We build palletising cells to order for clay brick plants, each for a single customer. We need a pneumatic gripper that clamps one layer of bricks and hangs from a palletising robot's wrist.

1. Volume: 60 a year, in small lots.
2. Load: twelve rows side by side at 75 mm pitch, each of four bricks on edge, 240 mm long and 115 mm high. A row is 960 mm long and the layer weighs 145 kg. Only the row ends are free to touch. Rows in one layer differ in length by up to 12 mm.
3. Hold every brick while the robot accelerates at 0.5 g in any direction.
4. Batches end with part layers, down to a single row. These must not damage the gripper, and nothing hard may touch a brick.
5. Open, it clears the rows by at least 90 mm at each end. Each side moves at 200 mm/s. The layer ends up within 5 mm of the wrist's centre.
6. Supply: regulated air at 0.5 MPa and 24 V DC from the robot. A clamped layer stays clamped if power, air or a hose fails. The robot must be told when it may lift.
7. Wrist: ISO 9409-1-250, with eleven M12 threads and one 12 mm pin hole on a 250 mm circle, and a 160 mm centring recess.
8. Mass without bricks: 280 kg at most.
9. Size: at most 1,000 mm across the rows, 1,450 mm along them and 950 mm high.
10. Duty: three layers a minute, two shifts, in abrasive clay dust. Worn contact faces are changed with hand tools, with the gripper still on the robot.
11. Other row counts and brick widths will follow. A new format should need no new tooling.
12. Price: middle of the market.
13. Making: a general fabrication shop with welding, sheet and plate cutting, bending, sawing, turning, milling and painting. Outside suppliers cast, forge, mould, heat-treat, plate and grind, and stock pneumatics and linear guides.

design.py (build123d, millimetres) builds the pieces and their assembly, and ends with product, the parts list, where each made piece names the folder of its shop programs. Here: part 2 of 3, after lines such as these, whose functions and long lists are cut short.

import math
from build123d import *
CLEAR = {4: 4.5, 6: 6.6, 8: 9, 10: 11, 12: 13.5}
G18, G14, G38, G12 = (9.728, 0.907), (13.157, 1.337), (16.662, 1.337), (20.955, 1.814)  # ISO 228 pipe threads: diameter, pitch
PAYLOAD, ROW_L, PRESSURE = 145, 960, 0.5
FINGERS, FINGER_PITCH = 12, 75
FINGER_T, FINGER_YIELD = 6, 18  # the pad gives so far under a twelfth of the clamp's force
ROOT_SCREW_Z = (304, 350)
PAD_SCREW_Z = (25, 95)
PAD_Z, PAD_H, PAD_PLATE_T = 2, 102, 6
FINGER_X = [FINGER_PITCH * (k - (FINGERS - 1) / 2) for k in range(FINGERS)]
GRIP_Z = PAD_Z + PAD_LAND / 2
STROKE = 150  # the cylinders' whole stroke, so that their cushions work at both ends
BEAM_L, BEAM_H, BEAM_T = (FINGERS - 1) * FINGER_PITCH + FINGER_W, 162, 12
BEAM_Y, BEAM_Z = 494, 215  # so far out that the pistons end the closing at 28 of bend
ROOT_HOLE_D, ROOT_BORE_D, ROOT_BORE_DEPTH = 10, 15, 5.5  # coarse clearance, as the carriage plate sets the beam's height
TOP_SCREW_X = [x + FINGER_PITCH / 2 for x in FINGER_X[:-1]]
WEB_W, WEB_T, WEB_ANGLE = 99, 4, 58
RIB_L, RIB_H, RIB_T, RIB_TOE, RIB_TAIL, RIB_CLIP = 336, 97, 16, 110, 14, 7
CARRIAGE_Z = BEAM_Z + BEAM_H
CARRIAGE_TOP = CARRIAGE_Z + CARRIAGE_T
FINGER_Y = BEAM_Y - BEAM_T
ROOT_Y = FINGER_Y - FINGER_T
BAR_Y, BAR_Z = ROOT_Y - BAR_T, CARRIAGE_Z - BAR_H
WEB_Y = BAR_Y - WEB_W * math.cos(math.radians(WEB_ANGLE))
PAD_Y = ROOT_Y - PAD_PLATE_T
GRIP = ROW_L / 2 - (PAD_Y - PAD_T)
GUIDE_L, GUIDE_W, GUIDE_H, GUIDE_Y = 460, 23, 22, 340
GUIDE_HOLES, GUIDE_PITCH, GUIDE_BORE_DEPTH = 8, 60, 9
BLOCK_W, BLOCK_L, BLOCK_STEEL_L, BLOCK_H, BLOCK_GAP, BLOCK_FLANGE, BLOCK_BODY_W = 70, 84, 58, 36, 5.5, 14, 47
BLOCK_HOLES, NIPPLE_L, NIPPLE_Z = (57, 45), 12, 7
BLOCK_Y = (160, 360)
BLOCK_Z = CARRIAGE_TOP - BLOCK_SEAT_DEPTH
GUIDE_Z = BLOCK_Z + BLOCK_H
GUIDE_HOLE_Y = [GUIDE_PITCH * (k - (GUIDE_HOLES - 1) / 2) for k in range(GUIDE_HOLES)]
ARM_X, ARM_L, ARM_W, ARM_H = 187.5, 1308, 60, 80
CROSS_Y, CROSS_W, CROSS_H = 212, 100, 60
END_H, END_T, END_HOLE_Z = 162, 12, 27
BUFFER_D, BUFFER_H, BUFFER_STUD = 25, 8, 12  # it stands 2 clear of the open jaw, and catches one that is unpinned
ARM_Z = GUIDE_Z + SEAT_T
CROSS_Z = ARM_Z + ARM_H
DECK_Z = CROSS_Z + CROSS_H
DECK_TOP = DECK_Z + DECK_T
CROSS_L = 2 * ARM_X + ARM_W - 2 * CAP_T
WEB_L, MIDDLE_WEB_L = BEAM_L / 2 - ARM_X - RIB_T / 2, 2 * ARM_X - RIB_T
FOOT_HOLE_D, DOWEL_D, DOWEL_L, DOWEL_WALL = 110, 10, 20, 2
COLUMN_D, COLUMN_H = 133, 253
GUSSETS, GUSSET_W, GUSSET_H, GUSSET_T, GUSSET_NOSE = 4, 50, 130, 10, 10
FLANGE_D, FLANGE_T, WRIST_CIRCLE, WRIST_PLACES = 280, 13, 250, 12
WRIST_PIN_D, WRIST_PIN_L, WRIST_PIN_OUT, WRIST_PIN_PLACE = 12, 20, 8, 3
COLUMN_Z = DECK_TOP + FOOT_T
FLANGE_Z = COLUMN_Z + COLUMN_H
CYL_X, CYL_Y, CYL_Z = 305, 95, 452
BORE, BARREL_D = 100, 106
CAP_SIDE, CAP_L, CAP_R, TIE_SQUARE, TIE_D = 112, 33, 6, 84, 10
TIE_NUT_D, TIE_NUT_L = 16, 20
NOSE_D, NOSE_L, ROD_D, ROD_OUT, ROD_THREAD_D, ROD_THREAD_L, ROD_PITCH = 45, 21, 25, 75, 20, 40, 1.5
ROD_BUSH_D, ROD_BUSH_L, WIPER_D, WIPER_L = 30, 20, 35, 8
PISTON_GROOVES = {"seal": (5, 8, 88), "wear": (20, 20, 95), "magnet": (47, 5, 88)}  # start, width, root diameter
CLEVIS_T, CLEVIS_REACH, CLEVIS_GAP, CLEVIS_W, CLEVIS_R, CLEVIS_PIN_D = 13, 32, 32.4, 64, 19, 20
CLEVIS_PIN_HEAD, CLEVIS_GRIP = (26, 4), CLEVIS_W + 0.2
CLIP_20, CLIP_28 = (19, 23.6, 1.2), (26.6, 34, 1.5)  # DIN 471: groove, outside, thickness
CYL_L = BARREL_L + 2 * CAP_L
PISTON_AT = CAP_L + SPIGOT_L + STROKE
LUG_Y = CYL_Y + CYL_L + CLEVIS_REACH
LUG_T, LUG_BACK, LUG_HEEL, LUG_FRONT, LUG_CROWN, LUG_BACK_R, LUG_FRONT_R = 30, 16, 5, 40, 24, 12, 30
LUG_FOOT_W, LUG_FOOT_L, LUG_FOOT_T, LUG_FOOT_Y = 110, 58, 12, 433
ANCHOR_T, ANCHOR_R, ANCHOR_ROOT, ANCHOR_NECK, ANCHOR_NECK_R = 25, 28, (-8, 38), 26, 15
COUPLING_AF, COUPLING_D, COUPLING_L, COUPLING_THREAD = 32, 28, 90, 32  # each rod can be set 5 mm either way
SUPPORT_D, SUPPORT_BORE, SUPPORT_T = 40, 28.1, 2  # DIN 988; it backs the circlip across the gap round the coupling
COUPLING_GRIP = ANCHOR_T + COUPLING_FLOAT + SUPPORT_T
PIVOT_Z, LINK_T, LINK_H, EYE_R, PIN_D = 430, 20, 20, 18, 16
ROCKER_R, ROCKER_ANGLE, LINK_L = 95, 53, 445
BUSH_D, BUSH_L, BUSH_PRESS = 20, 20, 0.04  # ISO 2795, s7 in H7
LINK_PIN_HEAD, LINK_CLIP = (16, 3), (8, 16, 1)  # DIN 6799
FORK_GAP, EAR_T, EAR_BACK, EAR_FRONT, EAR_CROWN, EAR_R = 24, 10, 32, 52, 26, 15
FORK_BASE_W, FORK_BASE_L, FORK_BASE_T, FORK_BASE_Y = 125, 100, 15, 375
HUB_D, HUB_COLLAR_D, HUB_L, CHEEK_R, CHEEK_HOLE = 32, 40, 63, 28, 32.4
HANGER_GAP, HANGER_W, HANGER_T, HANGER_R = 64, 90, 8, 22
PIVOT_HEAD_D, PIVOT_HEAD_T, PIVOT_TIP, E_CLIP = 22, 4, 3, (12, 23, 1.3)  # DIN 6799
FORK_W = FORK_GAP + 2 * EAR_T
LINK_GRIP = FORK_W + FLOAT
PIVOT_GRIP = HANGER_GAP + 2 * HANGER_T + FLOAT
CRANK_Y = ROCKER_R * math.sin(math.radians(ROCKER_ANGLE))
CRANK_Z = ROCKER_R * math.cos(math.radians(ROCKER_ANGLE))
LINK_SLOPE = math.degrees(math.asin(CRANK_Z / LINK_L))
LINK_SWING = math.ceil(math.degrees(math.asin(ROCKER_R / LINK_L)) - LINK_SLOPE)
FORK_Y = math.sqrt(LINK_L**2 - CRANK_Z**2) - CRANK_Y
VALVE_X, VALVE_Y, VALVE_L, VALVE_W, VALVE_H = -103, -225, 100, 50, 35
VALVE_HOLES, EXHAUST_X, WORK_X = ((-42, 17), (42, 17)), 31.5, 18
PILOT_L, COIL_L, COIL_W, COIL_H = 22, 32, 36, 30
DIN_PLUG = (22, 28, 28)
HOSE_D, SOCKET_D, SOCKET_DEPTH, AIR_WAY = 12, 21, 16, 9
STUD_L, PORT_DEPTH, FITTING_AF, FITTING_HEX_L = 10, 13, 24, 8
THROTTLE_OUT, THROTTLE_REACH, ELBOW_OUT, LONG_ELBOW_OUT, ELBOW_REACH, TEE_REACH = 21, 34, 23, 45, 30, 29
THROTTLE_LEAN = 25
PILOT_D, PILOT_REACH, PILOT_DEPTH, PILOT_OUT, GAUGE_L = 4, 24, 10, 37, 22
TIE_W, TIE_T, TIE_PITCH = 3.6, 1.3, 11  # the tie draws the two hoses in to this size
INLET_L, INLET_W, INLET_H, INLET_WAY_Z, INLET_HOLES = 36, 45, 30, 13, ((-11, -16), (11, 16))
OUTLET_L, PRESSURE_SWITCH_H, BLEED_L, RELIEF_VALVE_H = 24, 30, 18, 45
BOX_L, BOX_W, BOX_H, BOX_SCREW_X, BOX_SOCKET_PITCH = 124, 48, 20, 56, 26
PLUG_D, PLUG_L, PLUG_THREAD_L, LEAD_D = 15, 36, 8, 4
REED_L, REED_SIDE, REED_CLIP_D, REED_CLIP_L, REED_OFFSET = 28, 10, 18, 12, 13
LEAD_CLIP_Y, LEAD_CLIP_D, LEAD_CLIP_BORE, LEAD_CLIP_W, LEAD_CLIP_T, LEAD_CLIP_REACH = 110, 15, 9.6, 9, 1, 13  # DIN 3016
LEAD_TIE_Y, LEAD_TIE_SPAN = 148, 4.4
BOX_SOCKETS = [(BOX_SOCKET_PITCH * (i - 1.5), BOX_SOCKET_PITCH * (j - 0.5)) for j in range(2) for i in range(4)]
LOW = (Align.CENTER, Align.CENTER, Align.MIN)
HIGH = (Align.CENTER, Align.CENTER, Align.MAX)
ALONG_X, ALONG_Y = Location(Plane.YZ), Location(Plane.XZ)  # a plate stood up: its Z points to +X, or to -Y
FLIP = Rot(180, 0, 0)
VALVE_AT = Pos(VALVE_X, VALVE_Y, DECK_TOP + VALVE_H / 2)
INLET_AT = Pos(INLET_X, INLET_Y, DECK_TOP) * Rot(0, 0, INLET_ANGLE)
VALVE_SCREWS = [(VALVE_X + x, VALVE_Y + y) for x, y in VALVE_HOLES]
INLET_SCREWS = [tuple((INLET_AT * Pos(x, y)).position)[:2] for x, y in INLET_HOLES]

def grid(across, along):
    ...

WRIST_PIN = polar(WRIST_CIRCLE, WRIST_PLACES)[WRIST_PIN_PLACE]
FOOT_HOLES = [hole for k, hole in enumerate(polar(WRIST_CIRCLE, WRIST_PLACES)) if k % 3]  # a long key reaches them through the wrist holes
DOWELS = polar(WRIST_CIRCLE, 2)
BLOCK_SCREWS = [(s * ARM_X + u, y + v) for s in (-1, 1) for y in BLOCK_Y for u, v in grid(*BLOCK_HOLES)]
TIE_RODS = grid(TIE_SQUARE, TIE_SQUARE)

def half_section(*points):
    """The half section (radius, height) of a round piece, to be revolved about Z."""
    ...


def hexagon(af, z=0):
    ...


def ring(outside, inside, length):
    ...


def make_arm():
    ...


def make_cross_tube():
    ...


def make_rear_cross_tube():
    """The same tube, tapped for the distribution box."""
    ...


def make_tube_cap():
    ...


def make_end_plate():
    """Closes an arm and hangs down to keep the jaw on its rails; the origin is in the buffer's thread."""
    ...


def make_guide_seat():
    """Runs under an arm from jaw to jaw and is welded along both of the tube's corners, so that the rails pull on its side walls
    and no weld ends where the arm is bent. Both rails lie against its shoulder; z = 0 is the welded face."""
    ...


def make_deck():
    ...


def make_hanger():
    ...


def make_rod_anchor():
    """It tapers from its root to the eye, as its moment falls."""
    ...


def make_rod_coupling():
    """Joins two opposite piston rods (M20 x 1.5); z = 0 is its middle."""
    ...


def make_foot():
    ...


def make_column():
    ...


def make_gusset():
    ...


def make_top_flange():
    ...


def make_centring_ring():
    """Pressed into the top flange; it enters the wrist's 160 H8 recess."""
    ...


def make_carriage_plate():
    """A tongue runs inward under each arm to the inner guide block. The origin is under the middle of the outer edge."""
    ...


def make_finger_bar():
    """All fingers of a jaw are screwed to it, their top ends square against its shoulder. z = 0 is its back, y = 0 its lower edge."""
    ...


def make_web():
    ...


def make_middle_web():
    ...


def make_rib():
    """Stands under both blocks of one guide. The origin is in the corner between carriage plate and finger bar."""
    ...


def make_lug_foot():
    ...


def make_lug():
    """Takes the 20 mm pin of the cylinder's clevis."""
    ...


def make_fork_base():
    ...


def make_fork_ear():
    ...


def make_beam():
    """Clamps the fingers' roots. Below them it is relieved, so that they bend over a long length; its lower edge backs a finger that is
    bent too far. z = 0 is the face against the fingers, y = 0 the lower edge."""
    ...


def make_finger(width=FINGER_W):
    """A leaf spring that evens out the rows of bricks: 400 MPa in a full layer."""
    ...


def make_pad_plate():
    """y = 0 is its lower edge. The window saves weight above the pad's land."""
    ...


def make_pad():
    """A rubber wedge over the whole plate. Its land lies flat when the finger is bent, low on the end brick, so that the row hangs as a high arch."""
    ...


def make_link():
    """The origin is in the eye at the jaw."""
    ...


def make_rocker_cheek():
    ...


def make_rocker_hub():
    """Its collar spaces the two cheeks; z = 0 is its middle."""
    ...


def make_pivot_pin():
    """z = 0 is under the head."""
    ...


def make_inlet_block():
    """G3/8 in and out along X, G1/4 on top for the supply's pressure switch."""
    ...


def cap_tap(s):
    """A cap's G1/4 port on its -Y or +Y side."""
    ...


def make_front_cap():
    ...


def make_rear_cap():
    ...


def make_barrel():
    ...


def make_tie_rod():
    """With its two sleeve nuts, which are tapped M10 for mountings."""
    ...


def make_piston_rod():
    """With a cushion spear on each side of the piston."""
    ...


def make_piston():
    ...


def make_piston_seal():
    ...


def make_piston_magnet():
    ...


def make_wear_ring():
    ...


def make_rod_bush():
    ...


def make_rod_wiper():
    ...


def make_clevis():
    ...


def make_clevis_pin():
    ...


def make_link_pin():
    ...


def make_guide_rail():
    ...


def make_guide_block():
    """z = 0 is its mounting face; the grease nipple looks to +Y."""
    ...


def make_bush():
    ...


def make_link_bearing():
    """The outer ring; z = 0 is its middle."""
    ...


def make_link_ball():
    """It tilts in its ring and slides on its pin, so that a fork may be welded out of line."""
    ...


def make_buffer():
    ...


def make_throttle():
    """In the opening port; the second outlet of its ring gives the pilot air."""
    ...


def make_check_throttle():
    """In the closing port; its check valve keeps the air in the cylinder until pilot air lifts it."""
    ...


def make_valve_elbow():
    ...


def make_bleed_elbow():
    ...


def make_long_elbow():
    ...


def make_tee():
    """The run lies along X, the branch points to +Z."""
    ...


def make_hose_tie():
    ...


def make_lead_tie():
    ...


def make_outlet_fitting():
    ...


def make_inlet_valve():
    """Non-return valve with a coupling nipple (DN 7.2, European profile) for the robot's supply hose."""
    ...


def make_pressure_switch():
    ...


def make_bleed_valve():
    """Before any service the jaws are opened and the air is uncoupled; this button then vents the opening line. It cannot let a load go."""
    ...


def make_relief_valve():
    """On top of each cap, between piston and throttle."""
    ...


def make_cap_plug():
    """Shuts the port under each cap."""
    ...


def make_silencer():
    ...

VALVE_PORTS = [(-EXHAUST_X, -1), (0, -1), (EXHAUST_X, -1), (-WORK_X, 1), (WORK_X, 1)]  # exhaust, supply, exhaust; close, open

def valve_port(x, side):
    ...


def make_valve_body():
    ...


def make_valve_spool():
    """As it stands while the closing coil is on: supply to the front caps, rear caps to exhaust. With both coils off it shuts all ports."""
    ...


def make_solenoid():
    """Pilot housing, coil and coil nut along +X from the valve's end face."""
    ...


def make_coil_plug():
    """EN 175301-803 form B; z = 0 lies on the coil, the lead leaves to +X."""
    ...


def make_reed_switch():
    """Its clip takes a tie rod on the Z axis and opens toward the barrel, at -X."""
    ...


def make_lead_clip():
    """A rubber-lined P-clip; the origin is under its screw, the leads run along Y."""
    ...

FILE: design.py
def make_distribution_box():
    with BuildPart() as box:
        with BuildSketch():
            RectangleRounded(BOX_L, BOX_W, 5)
        extrude(amount=BOX_H)
        with Locations(*[(s * BOX_SCREW_X, 0) for s in (-1, 1)]):
            Hole(CLEAR[4] / 2)
        with Locations(*[(x, y, BOX_H) for x, y in BOX_SOCKETS]):
            Cylinder(12 / 2, PLUG_THREAD_L + 2, align=HIGH, mode=Mode.SUBTRACT)
            Cylinder(4, PLUG_THREAD_L + 2, align=HIGH)
            with Locations((4, 0)):  # keyway
                Cylinder(1, PLUG_THREAD_L + 2, align=HIGH, mode=Mode.SUBTRACT)
        with Locations(Pos(0, BOX_W / 2, BOX_H / 2 + 3) * Rot(-90, 0, 0)):  # trunk connector
            Cylinder(23 / 2, 24, align=LOW)
            with Locations((0, 0, 24)):
                Cylinder(9, 12, align=HIGH, mode=Mode.SUBTRACT)
    return box.part


def make_lead_plug():
    with BuildPart() as plug:
        Cylinder(PLUG_D / 2, PLUG_L, align=LOW)
        chamfer(plug.edges().sort_by(Axis.Z)[-1], PLUG_L / 4, 3)
        Cylinder(12 / 2, PLUG_THREAD_L, align=HIGH)
        Cylinder(4.1, PLUG_THREAD_L, align=HIGH, mode=Mode.SUBTRACT)
        with Locations((4.1, 0)):  # key
            Cylinder(0.8, PLUG_THREAD_L, align=HIGH)
    return plug.part


# Bought: fasteners

def cap_screw(m, length):
    """ISO 4762."""
    head, key = {4: (7, 3), 5: (8.5, 4), 6: (10, 5), 8: (13, 6), 10: (16, 8), 12: (18, 10)}[m]
    r = m / 2
    with BuildPart() as screw:
        revolve(half_section((0, -length), (r - 0.5, -length), (r, 0.5 - length), (r, 0), (head / 2, 0), (head / 2, 0.9 * m),
                             (head / 2 - 0.1 * m, m), (0, m)), Axis.Z)
        extrude(hexagon(key, m), amount=-0.55 * m, mode=Mode.SUBTRACT)
    return screw.part


def make_finger_screw():
    """DIN 7984 M8 x 20."""
    with BuildPart() as screw:
        revolve(half_section((0, -20), (3.5, -20), (4, -19.5), (4, 0), (6.5, 0), (6.5, 4.5), (6, 5), (0, 5)), Axis.Z)
        extrude(hexagon(5, 5), amount=-3.8, mode=Mode.SUBTRACT)
    return screw.part


def nut(m, af, height, collar=0):
    """ISO 4035, or ISO 7040 with its collar."""
    with BuildPart() as part:
        extrude(hexagon(af), amount=height)
        edge = 0.05 * af
        revolve(half_section((0, 0), (af / 2, 0), (af * 0.6, edge), (af * 0.6, height - edge), (af / 2, height), (0, height)), Axis.Z, mode=Mode.INTERSECT)
        if collar:
            Cylinder(0.47 * af, height + collar, align=LOW)
        Hole(m / 2)
    return part.part


def clip(groove, outside, thickness, gap):
    """DIN 471 or DIN 6799, open to +X."""
    with BuildPart() as part:
        Cylinder(outside / 2, thickness, align=LOW)
        Hole(groove / 2)
        Box(outside, gap, thickness, align=(Align.MIN, Align.CENTER, Align.MIN), mode=Mode.SUBTRACT)
    return part.part


def make_support_ring():
    return ring(SUPPORT_D, SUPPORT_BORE, SUPPORT_T)


def make_dowel():
    """ISO 8752, as it sits in its holes; free, it measures 10.5 to 10.8."""
    with BuildPart() as dowel:
        Cylinder(DOWEL_D / 2, DOWEL_L, align=LOW)
        chamfer(dowel.edges().filter_by(GeomType.CIRCLE), 0.8)
        Hole(DOWEL_D / 2 - DOWEL_WALL)
        Box(DOWEL_D, 0.5, DOWEL_L, align=(Align.MIN, Align.CENTER, Align.MIN), mode=Mode.SUBTRACT)
    return dowel.part


def make_wrist_pin():
    """ISO 2338."""
    with BuildPart() as pin:
        Cylinder(WRIST_PIN_D / 2, WRIST_PIN_L, align=LOW)
        chamfer(pin.edges().filter_by(GeomType.CIRCLE), WRIST_PIN_D / 10)
    return pin.part


# Places. Copies count near jaw first, and on each jaw from its own left

JAWS = [Rot(0, 0, 180), Pos()]
SIDES = (-1, 1)
CYLINDERS = [jaw * Pos(s * CYL_X, CYL_Y, CYL_Z) * Rot(0, 90 - 90 * s, 0) * Rot(-90, 0, 0) for jaw in JAWS for s in SIDES]
REAR = Pos(0, 0, CYL_L)
CAP_TAPS = [sorted([cap * cap_tap(s) for s in SIDES], key=lambda tap: tap.position.Z) for at in CYLINDERS for cap in (at, at * REAR * FLIP)]  # lower, upper
GUIDES = [jaw * Pos(s * ARM_X, GUIDE_Y, GUIDE_Z) for jaw in JAWS for s in SIDES]
ENDS = [jaw * Pos(s * ARM_X, ARM_L / 2, CROSS_Z - END_H + END_HOLE_Z) * ALONG_Y for jaw in JAWS for s in SIDES]
WEBS = Pos(0, WEB_Y, CARRIAGE_Z) * Rot(-WEB_ANGLE, 0, 0) * Pos(0, 0, -WEB_T)
LUG_PINS = [jaw * Pos(s * CYL_X, LUG_Y, CYL_Z) * Rot(0, -90 * s, 0) for jaw in JAWS for s in SIDES]
COUPLINGS = [Pos(s * CYL_X, 0, CYL_Z) * Rot(-90, 0, 0) for s in SIDES]
PIVOT = Pos(0, 0, PIVOT_Z) * ALONG_X
FORK_PINS = [Pos(0, s * FORK_Y, PIVOT_Z) * ALONG_X for s in SIDES]
CRANK_PINS = [Pos(0, -s * CRANK_Y, PIVOT_Z + s * CRANK_Z) * ALONG_X for s in SIDES]
LINKS = [pin * Rot(0, 0, turn - LINK_SLOPE) for pin, turn in zip(FORK_PINS, (0, 180))]
INLET_PORTS = [INLET_AT * Pos(s * INLET_L / 2, 0, INLET_WAY_Z) * Rot(0, s * 90, 0) for s in SIDES]
SOLENOIDS = [VALVE_AT * turn * Pos(VALVE_L / 2, 0) for turn in JAWS]
COIL_PLUGS = [at * Pos(PILOT_L + COIL_L / 2, s * COIL_W / 2) * Rot(-90 * s, 0, 0) for at, s in zip(SOLENOIDS, SIDES)]
BOX_AT = Pos(0, CROSS_Y + CROSS_W / 2, CROSS_Z + CROSS_H / 2) * Rot(0, 0, 180) * ALONG_Y
PLUGS = [BOX_AT * Pos(x, y, BOX_H) for x, y in BOX_SOCKETS]
MAGNET_AT = CYL_Y + PISTON_AT + PISTON_GROOVES["magnet"][0]
LEAD_CLIPS = [Location(Plane((s * (ARM_X - ARM_W / 2), t * LEAD_CLIP_Y, ARM_Z + ARM_H / 2), (0, 0, 1), (-s, 0, 0))) for s in SIDES for t in SIDES]


def on_tie_rod(s, y):
    """On a far cylinder's inner, lower tie rod; X points away from the barrel."""
    return Location(Plane((s * (CYL_X - TIE_SQUARE / 2), y, CYL_Z - TIE_SQUARE / 2), (-s, 0, -1), (0, s, 0)))


REEDS = [on_tie_rod(s, MAGNET_AT - travel) for s, shut in zip(SIDES, (GRIP - FINGER_YIELD, 0)) for travel in (STROKE, shut)]  # open, gripped; open, empty
LEAD_TIES = [on_tie_rod(s, LEAD_TIE_Y) for s in SIDES]


def aimed(port, way):
    """A fitting in that port, swivelled so that its socket looks that way."""
    return Location(Plane(port.position, way, Plane(port).z_dir))


UP = (0, 0, 1)
LEAN = (0, -math.cos(math.radians(THROTTLE_LEAN)), math.sin(math.radians(THROTTLE_LEAN)))
CAP_PORT = Pos(CAP_SIDE / 2, 0, CAP_L / 2) * Rot(0, 90, 0)
REAR_THROTTLES = [aimed(at * REAR * FLIP * CAP_PORT, UP) for at in CYLINDERS]
FRONT_THROTTLES = [aimed(at * CAP_PORT, way) for at, way in zip(CYLINDERS, (LEAN, LEAN, UP, UP))]
SUPPLY_ELBOW, CLOSE_ELBOW, OPEN_ELBOW = [aimed(VALVE_AT * valve_port(*VALVE_PORTS[k]), way) for k, way in ((1, (1, 0, 0)), (3, UP), (4, UP))]
SWITCH_PORTS = [INLET_AT * Pos(0, 0, INLET_H), CLOSE_ELBOW * Pos(0, 0, LONG_ELBOW_OUT + GAUGE_L)]
BLEED_PORT = OPEN_ELBOW * Pos(0, 0, ELBOW_OUT + GAUGE_L)

# Tees hang in the hoses: over the valve, at the branch to the far jaw, and behind the column
OPEN_RUN_Y, OPEN_RUN_Z = VALVE_Y + VALVE_W / 2 + ELBOW_OUT, 668
CLOSE_RUN_Y, CLOSE_RUN_Z = VALVE_Y + VALVE_W / 2 + LONG_ELBOW_OUT, 690
TEES = [Pos(VALVE_X + WORK_X, OPEN_RUN_Y, OPEN_RUN_Z) * FLIP, Pos(-5, OPEN_RUN_Y, OPEN_RUN_Z) * Rot(-90, 0, 0), Pos(0, 215, 745) * Rot(90, 0, 0),
        Pos(VALVE_X - WORK_X, CLOSE_RUN_Y, CLOSE_RUN_Z) * FLIP, Pos(-45, CLOSE_RUN_Y, CLOSE_RUN_Z) * Rot(-90, 0, 0), Pos(-30, 190, 790) * Rot(90, 0, 0)]


def mouth(body, place, reach, way=(1, 0, 0)):
    """Where a hose or lead leaves a fitting, and the way that it leaves."""
    start, tip = place.position, (place * Pos(*way)).position
    return body, start + (tip - start) * reach, tip - start


def run(d, finish, start, *between, end):
    """A hose or lead from one mouth to another, through free points (body, x, y, z) and grips (body, point, way)."""
    stations = [start, *between, (end[0], end[1], -end[2])]
    points = [p[1] if len(p) == 3 else Vector(p[1:]) for p in stations]
    ways = [p[2] if len(p) == 3 else ((points[k + 1] - points[k]).normalized() + (points[k] - points[k - 1]).normalized()).normalized()
            for k, p in enumerate(stations)]
    return {"d": d, "finish": finish, "through": [[p[0], list(point), list(way)] for p, point, way in zip(stations, points, ways)]}


F, NEAR, FAR = "frame", "near jaw", "far jaw"
BLUE, ORANGE, BLACK = "#1f6fd6 plastic", "#f2502a plastic", "black rubber"
IN = 8  # hoses are drawn this far into their sockets


def tee(k, leg):
    return mouth(F, TEES[k], TEE_REACH - IN, {"left": (-1, 0, 0), "right": (1, 0, 0), "branch": UP}[leg])


def throttle(places, k):
    return mouth((NEAR, FAR)[k // 2], places[k] * Pos(0, 0, THROTTLE_OUT), THROTTLE_REACH - IN)


def pilot_tube(k):
    """From a cylinder's opening port along its lower outer edge to the check valve in its closing port."""
    jaw, x, y = (NEAR, FAR)[k // 2], (1, -1, -1, 1)[k], SIDES[k // 2]
    start, end = [mouth(jaw, at[k] * Pos(0, 0, out), PILOT_REACH - IN, (-1, 0, 0)) for at, out in ((REAR_THROTTLES, THROTTLE_OUT), (FRONT_THROTTLES, PILOT_OUT))]
    way = [(378, 340, 402), (368, 240, 402), *([(378, 105, 398), (392, 66, 412)] if jaw == NEAR else [(388, 138, 398)])]
    return run(PILOT_D, BLACK, start, *[(jaw, x * u, y * v, z) for u, v, z in way], end=end)


def plug(k):
    return mouth(F, PLUGS[k], PLUG_L, UP)


def reed(k):
    return mouth(FAR, REEDS[k] * Pos(0, REED_OFFSET), REED_L / 2, (0, 0, 1 - 2 * (k // 2)))


def coil(k):
    return mouth(F, COIL_PLUGS[k] * Pos(0, 0, DIN_PLUG[2] - 10), DIN_PLUG[0] / 2 + 12)


def clipped(k, up, inward):
    """One of the four places in a lead clip."""
    return F, (LEAD_CLIPS[k] * Pos(LEAD_CLIP_REACH + up * LEAD_D / 2, 0, (LEAD_CLIP_D + LEAD_CLIP_T + inward * LEAD_D) / 2)).position, Vector(0, 1, 0)


def tied(k):
    """Where a reed switch's lead is tied to its rod."""
    return FAR, (LEAD_TIES[k // 2] * Pos(SIDES[k % 2] * LEAD_D / 2, (TIE_D + LEAD_D) / 2 - 0.3)).position, Vector(0, -1, 0)


def reed_leads(j, open_plug, shut_plug):
    """Both hang under the arm in a loop that takes up the jaw's stroke."""
    s, k = SIDES[j], 2 * j
    return [run(LEAD_D, BLACK, reed(k), tied(k), (FAR, s * 236, 122, 394), (F, s * 190, 44, 310), (F, s * 148, 48, 427), clipped(k + 1, -1, -1),
                (F, s * 132, 250, 478), (F, s * 72, 350, 505), end=plug(open_plug)),
            run(LEAD_D, BLACK, reed(k + 1), (FAR, s * 248, 210, 408), (FAR, s * 248, 173, 408), tied(k + 1), (FAR, s * 240, 122, 387),
                (F, s * 190, 48, 303), (F, s * 142, 50, 425), clipped(k + 1, -1, 1), (F, s * 122, 250, 474), (F, s * 46, 358, 500), end=plug(shut_plug))]


HOSES = [
    run(HOSE_D, ORANGE, mouth(F, INLET_PORTS[0], OUTLET_L - IN, UP), (F, 30, -250, 596),
        end=mouth(F, SUPPLY_ELBOW * Pos(0, 0, ELBOW_OUT), ELBOW_REACH - IN)),
    # Opening line, to the rear caps
    run(HOSE_D, BLUE, mouth(F, OPEN_ELBOW * Pos(0, 0, ELBOW_OUT), ELBOW_REACH - IN), end=tee(0, "branch")),
    run(HOSE_D, BLUE, tee(0, "right"), end=tee(1, "left")),
    run(HOSE_D, BLUE, tee(0, "left"), (F, -150, -184, 676), (NEAR, -225, -222, 720), (NEAR, -290, -260, 750), (NEAR, -366, -312, 736), (NEAR, -398, -352, 645), end=throttle(REAR_THROTTLES, 1)),
    run(HOSE_D, BLUE, tee(1, "right"), (F, 62, -179, 672), (F, 130, -190, 685), (NEAR, 230, -220, 708), (NEAR, 328, -280, 698), (NEAR, 388, -345, 612), end=throttle(REAR_THROTTLES, 0)),
    run(HOSE_D, BLUE, tee(1, "branch"), (F, -23, -106, 686), (F, -80, -65, 712), (F, -100, 10, 720), (F, -55, 110, 738), end=tee(2, "branch")),
    run(HOSE_D, BLUE, tee(2, "left"), (F, -190, 208, 775), (FAR, -310, 215, 742), (FAR, -395, 290, 635), end=throttle(REAR_THROTTLES, 2)),
    run(HOSE_D, BLUE, tee(2, "right"), (F, 130, 215, 700), (FAR, 280, 250, 690), (FAR, 362, 320, 630), end=throttle(REAR_THROTTLES, 3)),
    # Closing line, to the front caps
    run(HOSE_D, ORANGE, mouth(F, CLOSE_ELBOW * Pos(0, 0, LONG_ELBOW_OUT), ELBOW_REACH - IN), end=tee(3, "branch")),
    run(HOSE_D, ORANGE, tee(3, "right"), end=tee(4, "left")),
    run(HOSE_D, ORANGE, tee(3, "left"), (F, -165, -162, 692), (NEAR, -228, -210, 718), (NEAR, -294, -248, 744), (NEAR, -368, -302, 727), (NEAR, -410, -283, 630), (NEAR, -412, -220, 525), end=throttle(FRONT_THROTTLES, 1)),
    run(HOSE_D, ORANGE, tee(4, "right"), (F, 62, -172, 684), (F, 130, -178, 698), (NEAR, 230, -210, 718), (NEAR, 330, -272, 690), (NEAR, 376, -290, 630), (NEAR, 395, -220, 525), end=throttle(FRONT_THROTTLES, 0)),
    run(HOSE_D, ORANGE, tee(4, "branch"), (F, -61, -95, 690), (F, -121, -43, 692), (F, -122, 30, 708), (F, -62, 105, 768), end=tee(5, "branch")),
    run(HOSE_D, ORANGE, tee(5, "left"), (F, -190, 192, 782), (FAR, -305, 182, 742), (FAR, -371, 138, 629), end=throttle(FRONT_THROTTLES, 2)),
    run(HOSE_D, ORANGE, tee(5, "right"), (F, 169, 189, 804), (FAR, 296, 161, 728), (FAR, 351, 133, 630), end=throttle(FRONT_THROTTLES, 3)),
    *[pilot_tube(k) for k in range(4)],
]


def bundle(blue, orange, k):
    """Draws the orange hose against the blue one at their k-th points, and gives the place of the tie."""
    (_, point, way), other = HOSES[blue]["through"][k], HOSES[orange]["through"][k]
    point, way = Vector(point), Vector(way)
    apart = Vector(other[1]) - point
    apart = (apart - way * apart.dot(way)).normalized()
    other[1:] = list(point + apart * TIE_PITCH), list(way)
    return Location(Plane(point + apart * TIE_PITCH / 2, apart, way))


HOSE_TIES = [bundle(3, 10, 2), bundle(3, 10, 4), bundle(4, 11, 3), bundle(4, 11, 4), bundle(6, 13, 2), bundle(4, 11, 1)]
LEADS = [  # along the arms' inner sides to the box
    run(LEAD_D, BLACK, coil(1), (F, 50, -160, 589), (F, 114, -118, 586), (F, 167, -122, 578), (F, 146, -150, 525), clipped(2, 1, 1), clipped(3, 1, 1),
        (F, 122, 260, 492), (F, 76, 348, 540), end=plug(4)),
    run(LEAD_D, BLACK, coil(0), (F, -240, -165, 588), (F, -205, -140, 556), (F, -150, -148, 522), clipped(0, 1, -1), clipped(1, 1, -1),
        (F, -126, 260, 492), (F, -76, 348, 540), end=plug(7)),
    run(LEAD_D, BLACK, mouth(F, SWITCH_PORTS[0], PRESSURE_SWITCH_H, UP), (F, 142, -165, 664), (F, 174, -138, 600), (F, 153, -152, 524), clipped(2, 1, -1),
        clipped(3, 1, -1), (F, 132, 265, 492), (F, 62, 368, 548), end=plug(5)),
    run(LEAD_D, BLACK, mouth(F, SWITCH_PORTS[1], PRESSURE_SWITCH_H, UP), (F, -145, -82, 596), (F, -174, -108, 570), (F, -153, -152, 521), clipped(0, 1, 1),
        clipped(1, 1, 1), (F, -132, 265, 492), (F, -62, 368, 548), end=plug(6)),
    *reed_leads(0, 3, 2),
    *reed_leads(1, 0, 1),
]

if __name__ == "__main__":
    arm, tube_cap, end_plate, guide_seat = make_arm(), make_tube_cap(), make_end_plate(), make_guide_seat()
    hanger, rod_anchor, rod_coupling, gusset = make_hanger(), make_rod_anchor(), make_rod_coupling(), make_gusset()
    carriage_plate, rib, lug_foot, lug, fork_base, fork_ear = make_carriage_plate(), make_rib(), make_lug_foot(), make_lug(), make_fork_base(), make_fork_ear()
    finger_bar, web, middle_web = make_finger_bar(), make_web(), make_middle_web()
    beam, finger, pad_plate, pad = make_beam(), make_finger(), make_pad_plate(), make_pad()
    link, rocker_cheek, link_bearing, link_ball, link_pin, bush = make_link(), make_rocker_cheek(), make_link_bearing(), make_link_ball(), make_link_pin(), make_bush()
    front_cap, rear_cap, barrel, tie_rod, rod_bush, rod_wiper = make_front_cap(), make_rear_cap(), make_barrel(), make_tie_rod(), make_rod_bush(), make_rod_wiper()
    piston_rod, piston, piston_seal, piston_magnet, wear_ring = make_piston_rod(), make_piston(), make_piston_seal(), make_piston_magnet(), make_wear_ring()
    clevis, clevis_pin, guide_rail, guide_block, buffer, dowel = make_clevis(), make_clevis_pin(), make_guide_rail(), make_guide_block(), make_buffer(), make_dowel()
    throttle_valve, check_throttle, hose_tee, silencer, solenoid = make_throttle(), make_check_throttle(), make_tee(), make_silencer(), make_solenoid()
    coil_plug, reed_switch, lead_plug, hose_tie = make_coil_plug(), make_reed_switch(), make_lead_plug(), make_hose_tie()
    lead_clip, lead_tie, pressure_switch = make_lead_clip(), make_lead_tie(), make_pressure_switch()
    m4x6, m4x25, m4x35, m4x40 = [cap_screw(4, length) for length in (6, 25, 35, 40)]
    m6x12, m6x20, m6x25 = [cap_screw(6, length) for length in (12, 20, 25)]
    m8x20, m10x25, m12x40, finger_screw = cap_screw(8, 20), cap_screw(10, 25), cap_screw(12, 40), make_finger_screw()
    foot_nut, rod_nut = nut(12, 18, 10.8, 3.6), nut(ROD_THREAD_D, 30, 10)
    pin_clip, coupling_clip, pivot_clip, link_clip = clip(*CLIP_20, 3), clip(*CLIP_28, 4), clip(*E_CLIP, 10), clip(*LINK_CLIP, 6.5)
    support_ring = make_support_ring()
    relief_valve, cap_plug = make_relief_valve(), make_cap_plug()

    assembly = Compound(children=[
        *[turn * Pos(-ARM_X, 0, ARM_Z + ARM_H / 2) * ALONG_Y * arm for turn in JAWS[::-1]],  # Arm
        Pos(0, -CROSS_Y, CROSS_Z + CROSS_H / 2) * ALONG_X * make_cross_tube(),  # Cross tube-1
        Pos(0, CROSS_Y, CROSS_Z + CROSS_H / 2) * ALONG_X * make_rear_cross_tube(),  # Rear cross tube-1
        *[Pos(0, s * CROSS_Y, CROSS_Z + CROSS_H / 2) * turn * Pos(CROSS_L / 2, 0) * ALONG_X * tube_cap for s in SIDES for turn in JAWS],  # Tube cap
        *[at * Pos(0, 0, -END_T) * end_plate for at in ENDS],  # End plate
        *[Pos(s * ARM_X, 0, ARM_Z) * Rot(0, 0, 90) * FLIP * guide_seat for s in SIDES],  # Guide seat
        Pos(0, 0, DECK_Z) * make_deck(),  # Deck-1
        *[PIVOT * Pos(0, 0, z) * hanger for z in (-HANGER_GAP / 2 - HANGER_T, HANGER_GAP / 2)],  # Hanger
        *[turn * Pos(CYL_X, ANCHOR_T / 2, CYL_Z) * ALONG_Y * rod_anchor for turn in JAWS],  # Rod anchor
        *[at * rod_coupling for at in COUPLINGS],  # Rod coupling
        *[at * Pos(0, 0, ANCHOR_T / 2 - COUPLING_GRIP) * support_ring for at in COUPLINGS],  # Support ring
        *[at * Pos(0, 0, ANCHOR_T / 2 - COUPLING_GRIP - CLIP_28[2]) * coupling_clip for at in COUPLINGS],  # Coupling clip
        *[at * buffer for at in ENDS],  # Buffer
        *[at * guide_rail for at in GUIDES],  # Guide rail
        *[at * Pos(0, y, GUIDE_BORE_DEPTH - GUIDE_H) * FLIP * m6x25 for at in GUIDES for y in GUIDE_HOLE_Y],  # Rail screw

        Pos(0, 0, DECK_TOP) * make_foot(),  # Foot-1
        Pos(0, 0, COLUMN_Z) * make_column(),  # Column-1
        *[Rot(0, 0, 45 + 360 * k / GUSSETS) * Pos(COLUMN_D / 2, GUSSET_T / 2, COLUMN_Z) * ALONG_Y * gusset for k in range(GUSSETS)],  # Gusset
        Pos(0, 0, FLANGE_Z) * make_top_flange(),  # Top flange-1
        Pos(0, 0, FLANGE_Z + FLANGE_T) * make_centring_ring(),  # Centring ring-1
        Pos(*WRIST_PIN, FLANGE_Z + FLANGE_T + WRIST_PIN_OUT - WRIST_PIN_L) * make_wrist_pin(),  # Wrist pin-1
        *[Pos(x, y, DECK_Z) * dowel for x, y in DOWELS],  # Dowel
        *[Pos(x, y, COLUMN_Z) * m12x40 for x, y in FOOT_HOLES],  # Foot screw
        *[Pos(x, y, DECK_Z) * FLIP * foot_nut for x, y in FOOT_HOLES],  # Foot nut

        *[jaw * Pos(s * ARM_X, y, BLOCK_Z) * turn * guide_block for jaw in JAWS for s in SIDES for y, turn in zip(BLOCK_Y, JAWS[::-1])],  # Guide block
        *[jaw * Pos(x, y, CARRIAGE_Z) * FLIP * m8x20 for jaw in JAWS for x, y in BLOCK_SCREWS],  # Block screw
        *[jaw * Pos(0, BEAM_Y, CARRIAGE_Z) * carriage_plate for jaw in JAWS],  # Carriage plate
        *[jaw * Pos(0, BAR_Y, BAR_Z) * Rot(0, 0, 180) * ALONG_Y * finger_bar for jaw in JAWS],  # Finger bar
        *[jaw * Pos(s * ARM_X - RIB_T / 2, BAR_Y, CARRIAGE_Z) * ALONG_X * rib for jaw in JAWS for s in SIDES],  # Rib
        *[jaw * WEBS * Pos(s * (BEAM_L - WEB_L) / 2, 0) * web for jaw in JAWS for s in SIDES],  # Web
        *[jaw * WEBS * middle_web for jaw in JAWS],  # Middle web
        *[jaw * Pos(s * CYL_X, LUG_FOOT_Y, CARRIAGE_TOP) * lug_foot for jaw in JAWS for s in SIDES],  # Lug foot
        *[turn * Pos(ARM_X + ARM_W / 2, 0, ARM_Z + ARM_H / 2) * ALONG_X * lug_foot for turn in JAWS],  # Lug foot
        *[jaw * Pos(s * CYL_X - LUG_T / 2, LUG_Y, CYL_Z) * ALONG_X * lug for jaw in JAWS for s in SIDES],  # Lug
        *[jaw * Pos(0, FORK_BASE_Y, CARRIAGE_TOP) * fork_base for jaw in JAWS],  # Fork base
        *[jaw * Pos(x, FORK_Y, PIVOT_Z) * ALONG_X * fork_ear for jaw in JAWS for x in (-FORK_W / 2, FORK_GAP / 2)],  # Fork ear
        *[jaw * Pos(0, FINGER_Y, BEAM_Z) * Rot(0, 0, 180) * ALONG_Y * beam for jaw in JAWS],  # Beam
        *[jaw * Pos(x, BEAM_Y - BEAM_T / 2, CARRIAGE_TOP) * m6x20 for jaw in JAWS for x in TOP_SCREW_X],  # Beam screw
        *[jaw * Pos(x, FINGER_Y) * ALONG_Y * finger for jaw in JAWS for x in FINGER_X],  # Finger
        *[jaw * Pos(x, BEAM_Y - ROOT_BORE_DEPTH, z) * Rot(-90, 0, 0) * finger_screw for jaw in JAWS for x in FINGER_X for z in ROOT_SCREW_Z],  # Finger screw
        *[jaw * Pos(x, ROOT_Y, PAD_Z) * ALONG_Y * pad_plate for jaw in JAWS for x in FINGER_X],  # Pad plate
        *[jaw * Pos(x, PAD_Y, PAD_Z) * ALONG_Y * pad for jaw in JAWS for x in FINGER_X],  # Pad
        *[jaw * Pos(x, FINGER_Y, z) * Rot(-90, 0, 0) * m6x12 for jaw in JAWS for x in FINGER_X for z in PAD_SCREW_Z],  # Pad screw

        *[at * front_cap for at in CYLINDERS],  # Cylinder front cap
        *[at * Pos(0, 0, CAP_L) * barrel for at in CYLINDERS],  # Cylinder barrel
        *[at * REAR * FLIP * rear_cap for at in CYLINDERS],  # Cylinder rear cap
        *[at * Pos(x, y) * tie_rod for at in CYLINDERS for x, y in TIE_RODS],  # Tie rod
        *[at * Pos(0, 0, -NOSE_L) * rod_wiper for at in CYLINDERS],  # Rod wiper
        *[at * Pos(0, 0, WIPER_L - NOSE_L) * rod_bush for at in CYLINDERS],  # Rod bush
        *[at * piston_rod for at in CYLINDERS],  # Piston rod
        *[at * Pos(0, 0, PISTON_AT) * piston for at in CYLINDERS],  # Piston
        *[at * Pos(0, 0, PISTON_AT + PISTON_GROOVES["seal"][0]) * piston_seal for at in CYLINDERS],  # Piston seal
        *[at * Pos(0, 0, PISTON_AT + PISTON_GROOVES["magnet"][0]) * piston_magnet for at in CYLINDERS],  # Piston magnet
        *[at * Pos(0, 0, PISTON_AT + PISTON_GROOVES["wear"][0]) * wear_ring for at in CYLINDERS],  # Wear ring
        *[at * Pos(0, 0, COUPLING_L / 2 - CYL_Y) * rod_nut for at in CYLINDERS],  # Rod nut
        *[at * REAR * clevis for at in CYLINDERS],  # Clevis
        *[at * REAR * Pos(x, y, CLEVIS_T) * m10x25 for at in CYLINDERS for x, y in TIE_RODS],  # Clevis screw
        *[at * Pos(0, 0, -CLEVIS_W / 2) * clevis_pin for at in LUG_PINS],  # Clevis pin
        *[at * Pos(0, 0, CLEVIS_GRIP - CLEVIS_W / 2) * pin_clip for at in LUG_PINS],  # Clevis clip

        PIVOT * make_rocker_hub(),  # Rocker hub-1
        *[PIVOT * Pos(0, 0, z) * Rot(0, 0, 90 + ROCKER_ANGLE) * rocker_cheek for z in (-FORK_W / 2, FORK_GAP / 2)],  # Rocker cheek
        *[PIVOT * Pos(0, 0, z) * bush for z in (-HUB_L / 2, HUB_L / 2 - BUSH_L)],  # Hub bush
        PIVOT * Pos(0, 0, -HANGER_GAP / 2 - HANGER_T) * make_pivot_pin(),  # Pivot pin-1
        PIVOT * Pos(0, 0, PIVOT_GRIP - HANGER_GAP / 2 - HANGER_T) * pivot_clip,  # Pivot clip-1
        *[at * Pos(0, 0, -LINK_T / 2) * link for at in LINKS],  # Link
        *[at * Pos(x, 0) * link_bearing for at in LINKS for x in (0, LINK_L)],  # Link bearing
        *[at * Pos(x, 0) * link_ball for at in LINKS for x in (0, LINK_L)],  # Link ball
        *[at * Pos(0, 0, -FORK_W / 2) * link_pin for at in FORK_PINS + CRANK_PINS],  # Link pin
        *[at * Pos(0, 0, LINK_GRIP - FORK_W / 2) * Rot(0, 0, -90) * link_clip for at in FORK_PINS + CRANK_PINS],  # Link clip

        VALVE_AT * make_valve_body(),  # Valve body-1
        VALVE_AT * make_valve_spool(),  # Valve spool-1
        *[at * solenoid for at in SOLENOIDS],  # Solenoid
        *[at * coil_plug for at in COIL_PLUGS],  # Coil plug
        *[Pos(x, y, DECK_TOP + VALVE_H) * m4x40 for x, y in VALVE_SCREWS],  # Valve screw
        *[VALVE_AT * valve_port(*VALVE_PORTS[k]) * silencer for k in (0, 2)],  # Silencer
        SUPPLY_ELBOW * make_valve_elbow(),  # Valve elbow-1
        OPEN_ELBOW * make_bleed_elbow(),  # Bleed elbow-1
        CLOSE_ELBOW * make_long_elbow(),  # Long elbow-1
        *[at * throttle_valve for at in REAR_THROTTLES],  # Throttle
        *[at * check_throttle for at in FRONT_THROTTLES],  # Check throttle
        *[upper * relief_valve for lower, upper in CAP_TAPS],  # Relief valve
        *[lower * cap_plug for lower, upper in CAP_TAPS],  # Cap plug
        *[at * hose_tee for at in TEES],  # Tee
        *[at * hose_tie for at in HOSE_TIES],  # Hose tie
        INLET_AT * make_inlet_block(),  # Inlet block-1
        *[Pos(x, y, DECK_TOP + INLET_H) * m4x35 for x, y in INLET_SCREWS],  # Inlet screw
        INLET_PORTS[0] * make_outlet_fitting(),  # Outlet fitting-1
        INLET_PORTS[1] * make_inlet_valve(),  # Inlet valve-1
        *[at * pressure_switch for at in SWITCH_PORTS],  # Pressure switch
        BLEED_PORT * make_bleed_valve(),  # Bleed valve-1
        BOX_AT * make_distribution_box(),  # Distribution box-1
        *[BOX_AT * Pos(s * BOX_SCREW_X, 0, BOX_H) * m4x25 for s in SIDES],  # Box screw
        *[at * lead_plug for at in PLUGS],  # Lead plug
        *[at * reed_switch for at in REEDS],  # Reed switch
        *[at * Pos(0, LEAD_TIE_SPAN / 2) * Rot(0, 0, -90) * lead_tie for at in LEAD_TIES],  # Lead tie
        *[at * lead_clip for at in LEAD_CLIPS],  # Lead clip
        *[at * Pos(0, 0, LEAD_CLIP_T) * m4x6 for at in LEAD_CLIPS],  # Clip screw
    ])

    GREY, RED = "#b4bec9 paint", "#d2121e paint"
    S235, S355 = "mild steel S235", "structural steel S355"
    CYLINDER = "double-acting tie-rod air cylinder, 100 bore x 150 stroke, long magnetic piston, 1.0 MPa, cushioned at both ends, two more G1/4 ports in each cap"
    VALVE = "5/3 double solenoid valve, spring-centred, closed centre, G1/2, 24 V DC 4.8 W, with plugs"
    LINK_BEARING = "spherical plain bearing GE10PW, ISO 12240-1 series K, 10 x 22 x 14, PTFE lined"

    def made(name, material, finish, *threads):
        return {name: {"folder": name.lower().replace(" ", "_"), "material": material, "finish": finish, **({"threads": list(threads)} if threads else {})}}

    def bought(name, material, finish, grams, *threads):
        return {"bought": name, "material": material, "finish": finish, "grams": grams, **({"threads": list(threads)} if threads else {})}

    def thread(male, size, place, length):
        return {"male": male, "d": size[0], "pitch": size[1], "from": list(place.position), "to": list((place * Pos(0, 0, -length)).position)}

    def stud(size):
        return thread(True, size, Pos(), STUD_L - 1)

    def black(name):
        return {"bought": name, "finish": "blackened steel"}

    def copies(name, count, first=1):
        return [f"{name}-{first + k}" for k in range(count)]

    def nth(name, count, k):
        """The k-th set of count copies."""
        return copies(name, count, k * count + 1)

    def put(names, way=UP, travel=60):
        return {"put": [names] if isinstance(names, str) else names, "from": list(way), "travel": travel}

    def group(name, *steps):
        return {"group": name, "steps": list(steps)}

    def first(*names):
        return {"put": list(names)}

    def axis(place):
        return list(Plane(place).z_dir)

    def case(k):
        return [f"{name}-{k + 1}" for name in ("Cylinder front cap", "Cylinder barrel", "Cylinder rear cap", "Rod wiper", "Rod bush")] + nth("Tie rod", 4, k)

    def plunger(k):
        return [f"{name}-{k + 1}" for name in ("Piston rod", "Piston", "Piston seal", "Piston magnet", "Wear ring")]

    CARRIAGE_SET = {"Carriage plate": 1, "Finger bar": 1, "Rib": 2, "Web": 2, "Middle web": 1, "Lug foot": 2, "Lug": 2, "Fork base": 1, "Fork ear": 2,
                    "Finger": FINGERS, "Beam": 1, "Finger screw": 2 * FINGERS, "Beam screw": FINGERS - 1, "Guide block": 4, "Block screw": 16}
    JAW_SETS = {**CARRIAGE_SET, "Pad plate": FINGERS, "Pad": FINGERS, "Pad screw": 2 * FINGERS, "Clevis": 2, "Clevis screw": 8, "Clevis pin": 2,
                "Clevis clip": 2, "Link pin": 1, "Link clip": 1, "Throttle": 2, "Check throttle": 2, "Relief valve": 4, "Cap plug": 4}
    DOWN, LEFT, RIGHT = (0, 0, -1), (-1, 0, 0), (1, 0, 0)
    OUT = [(0, -1, 0), (0, 1, 0)]

    def jaw_copies(j, sets):
        return [copy for name, count in sets.items() for copy in nth(name, count, j)]

    def jaw_body(j):
        return [*jaw_copies(j, JAW_SETS), *case(2 * j), *case(2 * j + 1), f"Link ball-{2 * j + 1}"]

    def jaw_steps(j):
        """The carriage is welded and machined. On the bench the fingers are laid on its bar, and the beam on them, against the plate.
        The jaw is then lifted onto its blocks; those at the datum wall are screwed first, and the others settle on their rail."""
        def its(name):
            return nth(name, JAW_SETS[name], j)
        return [group(f"fork {j + 1}", first(*its("Fork base")), put(its("Fork ear"))),
                group((NEAR, FAR)[j], first(*its("Carriage plate")), put(its("Finger bar"), DOWN), put(its("Rib"), DOWN, 120),
                      put(its("Web") + its("Middle web"), DOWN, 120), put(its("Lug foot")), put(its("Lug")), put(f"@fork {j + 1}"),
                      put(its("Finger"), OUT[j]), put(its("Beam"), OUT[j]), put(its("Finger screw"), OUT[j]), put(its("Beam screw"))),
                put(f"@{(NEAR, FAR)[j]}", DOWN, 140), put(its("Block screw")[8:], DOWN), put(its("Block screw")[:8], DOWN)]

    def opened(step, *jaws):
        """The step is done while these jaws are slid open on their rails."""
        return {**step, "aside": {copy: [0, SIDES[j] * STROKE, 0] for j in jaws for copy in jaw_copies(j, CARRIAGE_SET)}}

    def cylinder_steps(k):
        way = OUT[k // 2]
        return [group(f"cylinder {k + 1}", first(*case(k), *plunger(k)), put(f"Rod nut-{k + 1}", OUT[1 - k // 2]), put(f"Clevis-{k + 1}", way),
                      put(nth("Relief valve", 2, k)), put(nth("Cap plug", 2, k), DOWN),
                      put(nth("Clevis screw", 4, k), way), *([put(nth("Reed switch", 2, k - 2), (5 - 2 * k, 0, -1), 30)] if k > 1 else [])),
                opened(put(f"@cylinder {k + 1}", way, 40), k // 2)]

    def link_steps(j):
        return group(f"link {j + 1}", first(f"Link-{j + 1}"), *[put([f"Link bearing-{2 * j + k}", f"Link ball-{2 * j + k}"], LEFT) for k in (1, 2)])

    def link_pin_steps(k):
        return [put(f"Link pin-{k}", LEFT), put(f"Link clip-{k}", UP, 20)]

    CROSS_TUBES = ["Cross tube-1", "Rear cross tube-1"]
    WELDS = [  # MAG fillets
        *[(tube, arm) for tube in CROSS_TUBES for arm in copies("Arm", 2)],
        *[(f"Tube cap-{k + 1}", CROSS_TUBES[k // 2]) for k in range(4)],
        *[(f"End plate-{k + 1}", f"Arm-{a}") for k, a in enumerate((2, 1, 1, 2))], *zip(copies("Guide seat", 2), copies("Arm", 2)),
        *[("Deck-1", other) for other in CROSS_TUBES + copies("Hanger", 2)],
        *[(other, f"Lug foot-{k + 4}") for k in (1, 2) for other in (f"Arm-{k}", f"Rod anchor-{k}")],
        ("Column-1", "Foot-1"), ("Column-1", "Top flange-1"),
        *[(gusset, other) for gusset in copies("Gusset", GUSSETS) for other in ("Foot-1", "Column-1")],
        *[(copy, f"Carriage plate-{j + 1}") for j in (0, 1) for name in ("Finger bar", "Rib", "Web", "Middle web", "Lug foot", "Fork base") for copy in nth(name, JAW_SETS[name], j)],
        *[(copy, f"Finger bar-{j + 1}") for j in (0, 1) for name in ("Rib", "Web", "Middle web") for copy in nth(name, JAW_SETS[name], j)],
        *[(f"Rib-{k + 1}", strip) for k in range(4) for strip in (f"Web-{k + 1}", f"Middle web-{k // 2 + 1}")],
        *[(f"Lug-{k + 1}", f"Lug foot-{k + 1}") for k in range(4)],
        *[(f"Fork ear-{k + 1}", f"Fork base-{k // 2 + 1}") for k in range(4)],
        *[(cheek, "Rocker hub-1") for cheek in copies("Rocker cheek", 2)],
    ]
    PUSH = round(math.pi / 4 * BORE**2 * PRESSURE)  # one cylinder opening
    CLAMP_FORCE = round(2 * math.pi / 4 * (BORE**2 - ROD_D**2) * PRESSURE)  # two cylinders pulling

    product = {
        "name": "Pneumatic brick clamping gripper",
        "yearly": 60,
        "pieces": {
            **made("Arm", S355, GREY), **made("Cross tube", S235, GREY), **made("Rear cross tube", S235, GREY),
            **made("Tube cap", S235, GREY), **made("End plate", S355, GREY),
            **made("Guide seat", S355, GREY), **made("Deck", S355, GREY), **made("Hanger", S235, GREY), **made("Rod anchor", S355, GREY),
            **made("Rod coupling", "steel C45", "zinc steel"),
            **made("Foot", S235, RED), **made("Column", S235, RED), **made("Gusset", S235, RED), **made("Top flange", S235, RED),
            **made("Centring ring", "steel C45", "zinc steel"),
            **made("Carriage plate", S355, GREY), **made("Rib", S355, GREY), **made("Lug foot", S235, GREY), **made("Lug", S235, GREY),
            **made("Fork base", S235, GREY), **made("Fork ear", S235, GREY), **made("Beam", S355, RED), **made("Finger", "spring steel", GREY),
            **made("Finger bar", S355, GREY), **made("Web", S355, GREY), **made("Middle web", S355, GREY),
            **made("Pad plate", S235, "blackened steel"), **made("Pad", "rubber NR", BLACK),
            **made("Rocker hub", S235, GREY), **made("Rocker cheek", S235, GREY), **made("Link", S235, GREY),
            **made("Pivot pin", "steel C45", "zinc steel"),
            **made("Inlet block", "aluminium 6061-T6", "aluminium"),
            "Cylinder front cap": bought(CYLINDER, "aluminium A380", "black paint", 1000, thread(False, G12, CAP_PORT, PORT_DEPTH),
                                         *[thread(False, G14, cap_tap(s), PORT_DEPTH) for s in SIDES]),
            "Cylinder rear cap": bought(CYLINDER, "aluminium A380", "black paint", 950, thread(False, G12, CAP_PORT, PORT_DEPTH),
                                        *[thread(False, G14, cap_tap(s), PORT_DEPTH) for s in SIDES]),
            "Cylinder barrel": bought(CYLINDER, "aluminium 6063-T6", "#eeece8 paint", 580),
            "Tie rod": bought(CYLINDER, "steel C45", "zinc steel", 200, thread(False, (10, 1.5), Pos(0, 0, CYL_L), TIE_NUT_L - 4)),
            "Piston rod": bought(CYLINDER, "steel C45", "chrome", 1250, thread(True, (ROD_THREAD_D, ROD_PITCH), Pos(0, 0, ROD_THREAD_L - ROD_OUT), ROD_THREAD_L)),
            "Piston": bought(CYLINDER, "aluminium 6061-T6", "aluminium", 600),
            "Piston seal": bought(CYLINDER, "rubber NBR", BLACK, 15),
            "Piston magnet": bought(CYLINDER, "ferrite", "dark grey plastic", 25),
            "Wear ring": bought(CYLINDER, "acetal (POM)", "white plastic", 20),
            "Rod bush": bought(CYLINDER, "sintered bronze", "bronze", 30),
            "Rod wiper": bought(CYLINDER, "rubber NBR", BLACK, 5),
            "Clevis": bought("cylinder rear clevis CB100", "ductile iron", "black paint", 1250),
            "Clevis pin": bought("clevis pin 20 f7 x 69, hardened", "steel C45", "zinc steel", 185),
            "Clevis clip": {**bought("DIN 471 circlip 20 x 1.2", "spring steel", "blackened steel", 2), "flexible": True},
            "Coupling clip": {**bought("DIN 471 circlip 28 x 1.5", "spring steel", "blackened steel", 3), "flexible": True},
            "Support ring": bought("DIN 988 support ring S28 x 40 x 2, hardened", "spring steel", "blackened steel", 10),
            "Guide rail": bought("linear ball guide rail HGR25 x 460", "bearing steel 100Cr6", "steel", 1475),
            "Guide block": bought("linear ball guide block HGW25CC with wipers, C 34.9 kN", "bearing steel 100Cr6", "steel", 590,
                                  *[thread(False, (8, 1.25), Pos(x, y) * FLIP, BLOCK_FLANGE) for x, y in grid(*BLOCK_HOLES)]),
            "Buffer": bought("polyurethane buffer 25 x 8 with M8 x 12 steel stud", "TPU", "black plastic", 15, thread(True, (8, 1.25), Pos(), BUFFER_STUD)),
            "Hub bush": bought("oil-filled sintered bronze bush ISO 2795 16 x 20 x 20", "sintered bronze", "bronze", 16),
            "Link bearing": bought(LINK_BEARING, "brass C360", "brass", 11), "Link ball": bought(LINK_BEARING, "bearing steel 100Cr6", "steel", 16),
            "Link pin": bought("clevis pin 10 f7 x 49, hardened", "steel C45", "zinc steel", 35),
            "Valve body": bought(VALVE, "aluminium A380", "#f0efe9 paint", 380, *[thread(False, G12, valve_port(*port), PORT_DEPTH) for port in VALVE_PORTS]),
            "Valve spool": bought(VALVE, "aluminium 6061-T6", "aluminium", 30),
            "Solenoid": bought(VALVE, "PA6-GF30", "black plastic", 160),
            "Coil plug": bought(VALVE, "PA6", "dark grey plastic", 20),
            "Silencer": bought("sintered silencer G1/2, flat", "brass C360", "brass", 30, stud(G12)),
            "Valve elbow": bought("push-in swivel elbow G1/2 x 12", "brass C360", "nickel", 55, stud(G12)),
            "Bleed elbow": bought("push-in banjo elbow G1/2 x 12 with G1/8 port", "brass C360", "nickel", 75, stud(G12), thread(False, G18, Pos(0, 0, ELBOW_OUT + GAUGE_L), STUD_L)),
            "Long elbow": bought("push-in long banjo elbow G1/2 x 12 with G1/4 port", "brass C360", "nickel", 95, stud(G12), thread(False, G14, Pos(0, 0, LONG_ELBOW_OUT + GAUGE_L), STUD_L)),
            "Throttle": bought("push-in banjo speed controller G1/2, meter-out, double ring 12 and 4", "brass C360", "#ecebe6 plastic", 100, stud(G12)),
            "Check throttle": bought("push-in speed controller with pilot-operated check valve G1/2 x 12, meter-out, pilot 4", "brass C360", "#ecebe6 plastic", 170, stud(G12)),
            "Relief valve": bought("relief valve G1/4, set to 0.8 MPa, at least 1,100 l/min of free air at 1.0 MPa", "brass C360", "brass", 80, stud(G14)),
            "Cap plug": bought("socket plug G1/4 with collar", "steel C45", "zinc steel", 14, stud(G14)),
            "Tee": bought("push-in union tee 12", "PBT-GF30", "#d9dbdc plastic", 28),
            "Hose tie": bought("cable tie 3.6 x 120", "PA6", "white plastic", 1),
            "Outlet fitting": bought("push-in straight fitting G3/8 x 12", "brass C360", "nickel", 30, stud(G38)),
            "Inlet valve": bought("non-return valve G3/8 with coupling nipple DN 7.2", "brass C360", "nickel", 60, stud(G38)),
            "Pressure switch": bought("pressure switch G1/4, 0.1 to 1 MPa, 24 V DC", "brass C360", "nickel", 55, stud(G14)),
            "Bleed valve": bought("push-button bleed valve G1/8, normally shut, 1 MPa", "brass C360", "nickel", 18, stud(G18)),
            "Lead clip": bought("rubber-lined P-clip DIN 3016, 9 mm band, for 10 mm", "steel DC01", "zinc steel", 4),
            "Lead tie": bought("cable tie 3.6 x 120", "PA6", "black plastic", 1),
            "Reed switch": bought("cylinder reed switch with tie-rod clip, 24 V DC 0.1 A", "PA6", "black plastic", 15),
            "Distribution box": bought("passive distribution box IP67, 8 x M12 with M23 trunk connector, 24 V 4 A", "PBT-GF30", "dark grey plastic", 220,
                                       *[thread(False, (12, 1), Pos(x, y, BOX_H), PLUG_THREAD_L + 2) for x, y in BOX_SOCKETS]),
            "Lead plug": bought("M12 plug, A-coded, 4 pins", "PA6", "black plastic", 15, thread(True, (12, 1), Pos(), PLUG_THREAD_L)),
            # Every screw without a lock nut goes in with medium threadlocker, every pipe thread with its sealing ring
            "Rail screw": black("ISO4762 M6x25"), "Beam screw": black("ISO4762 M6x20"), "Block screw": black("ISO4762 M8x20"),
            "Pad screw": black("ISO4762 M6x12"), "Clevis screw": black("ISO4762 M10x25"),
            "Finger screw": bought("low-head socket cap screw DIN 7984 M8 x 20, 010.9", "bolt steel 23MnB4", "blackened steel", 11, thread(True, (8, 1.25), Pos(), 20)),
            "Foot screw": black("ISO4762 M12x40"), "Valve screw": {"bought": "ISO4762 M4x40"}, "Inlet screw": {"bought": "ISO4762 M4x35"},
            "Box screw": {"bought": "ISO4762 M4x25"}, "Clip screw": {"bought": "ISO4762 M4x6"}, "Foot nut": {"bought": "ISO7040 M12"},
            "Rod nut": {"bought": "ISO4035 M20x1.5"}, "Dowel": bought("slotted spring pin ISO 8752 10 x 20", "spring steel", "blackened steel", 8),
            "Pivot clip": {"bought": "DIN6799 12"}, "Link clip": {"bought": "DIN6799 8"}, "Wrist pin": {"bought": "ISO2338 12x20"},
        },
        # The rods float 1 mm in their anchors, the barrels are pinned to the jaws, and the spool shifts in the valve; tees and
        # hose ties are carried by the hoses alone. Each is listed with the body that it stays with
        "bodies": {
            F: [],
            NEAR: jaw_body(0) + copies("Hose tie", 4),
            FAR: jaw_body(1) + copies("Reed switch", 4) + copies("Lead tie", 2) + ["Hose tie-5"],
            "rocker": ["Rocker hub-1", *copies("Rocker cheek", 2), *copies("Hub bush", 2), *nth("Link pin", 2, 1), *nth("Link clip", 2, 1), "Link ball-2", "Link ball-4"],
            "near link": ["Link-1", *nth("Link bearing", 2, 0)],
            "far link": ["Link-2", *nth("Link bearing", 2, 1)],
        },
        "joins": [
            *[[a, b, "weld"] for a, b in WELDS],
            *[[pad, plate, "glue"] for pad, plate in zip(copies("Pad", 2 * FINGERS), copies("Pad plate", 2 * FINGERS))],
            ["Centring ring-1", "Top flange-1", "press"], ["Wrist pin-1", "Top flange-1", "press"],
            *[[dowel, plate, "press"] for dowel in copies("Dowel", 2) for plate in ("Deck-1", "Foot-1")],
            *[[bush, "Rocker hub-1", "press"] for bush in copies("Hub bush", 2)],
            *[[f"Link bearing-{k + 1}", f"Link-{k // 2 + 1}", "press"] for k in range(4)],
            *[[f"Reed switch-{k + 1}", f"Tie rod-{rod}", "clamp"] for k, rod in enumerate((9, 9, 15, 15))],
            *[[f"Lead tie-{k + 1}", f"Tie rod-{rod}", "tie"] for k, rod in enumerate((9, 15))],  # cable ties, drawn tight
        ],
        "joints": [
            *[{"name": jaw, "type": "slide", "on": F, "moves": jaw, "at": [0, s * sum(BLOCK_Y) / 2, GUIDE_Z - GUIDE_H / 2], "axis": [0, s, 0], "range": [0, STROKE]}
              for jaw, s in zip((NEAR, FAR), SIDES)],
            {"name": "rocker", "type": "hinge", "on": F, "moves": "rocker", "at": [0, 0, PIVOT_Z], "axis": [-1, 0, 0], "range": [0, 2 * ROCKER_ANGLE]},
            *[{"name": name, "type": "hinge", "on": jaw, "moves": name, "at": list(pin.position), "axis": [-1, 0, 0], "range": [0, LINK_SWING]}
              for name, jaw, pin in zip(("near link", "far link"), (NEAR, FAR), FORK_PINS)],
        ],
        "loops": [{"between": [name, "rocker"], "at": list(pin.position), "axis": [1, 0, 0]} for name, pin in zip(("near link", "far link"), CRANK_PINS)],
        "stops": [stop for j, jaw in enumerate((NEAR, FAR)) for stop in (
            {"joint": jaw, "at": 0, "between": [f"Cylinder rear cap-{2 * j + 1}", f"Piston-{2 * j + 1}"]},
            {"joint": jaw, "at": STROKE, "between": [f"Cylinder front cap-{2 * j + 1}", f"Piston-{2 * j + 1}"]})],
        "drives": [{"joint": jaw, "by": [f"Piston rod-{2 * j + 1}", f"Cylinder barrel-{2 * j + 1}"], "rated": CLAMP_FORCE, "peak": CLAMP_FORCE, "speed": 200, "brake": False}
                   for j, jaw in enumerate((NEAR, FAR))],
        "tools": [{"on": "Pad-6", "at": [0, 0, GRIP_Z], "payload_kg": PAYLOAD}],
        "carries": [{"on": copies("Pad", 2 * FINGERS), "newtons": round(PAYLOAD * 9.81)}],
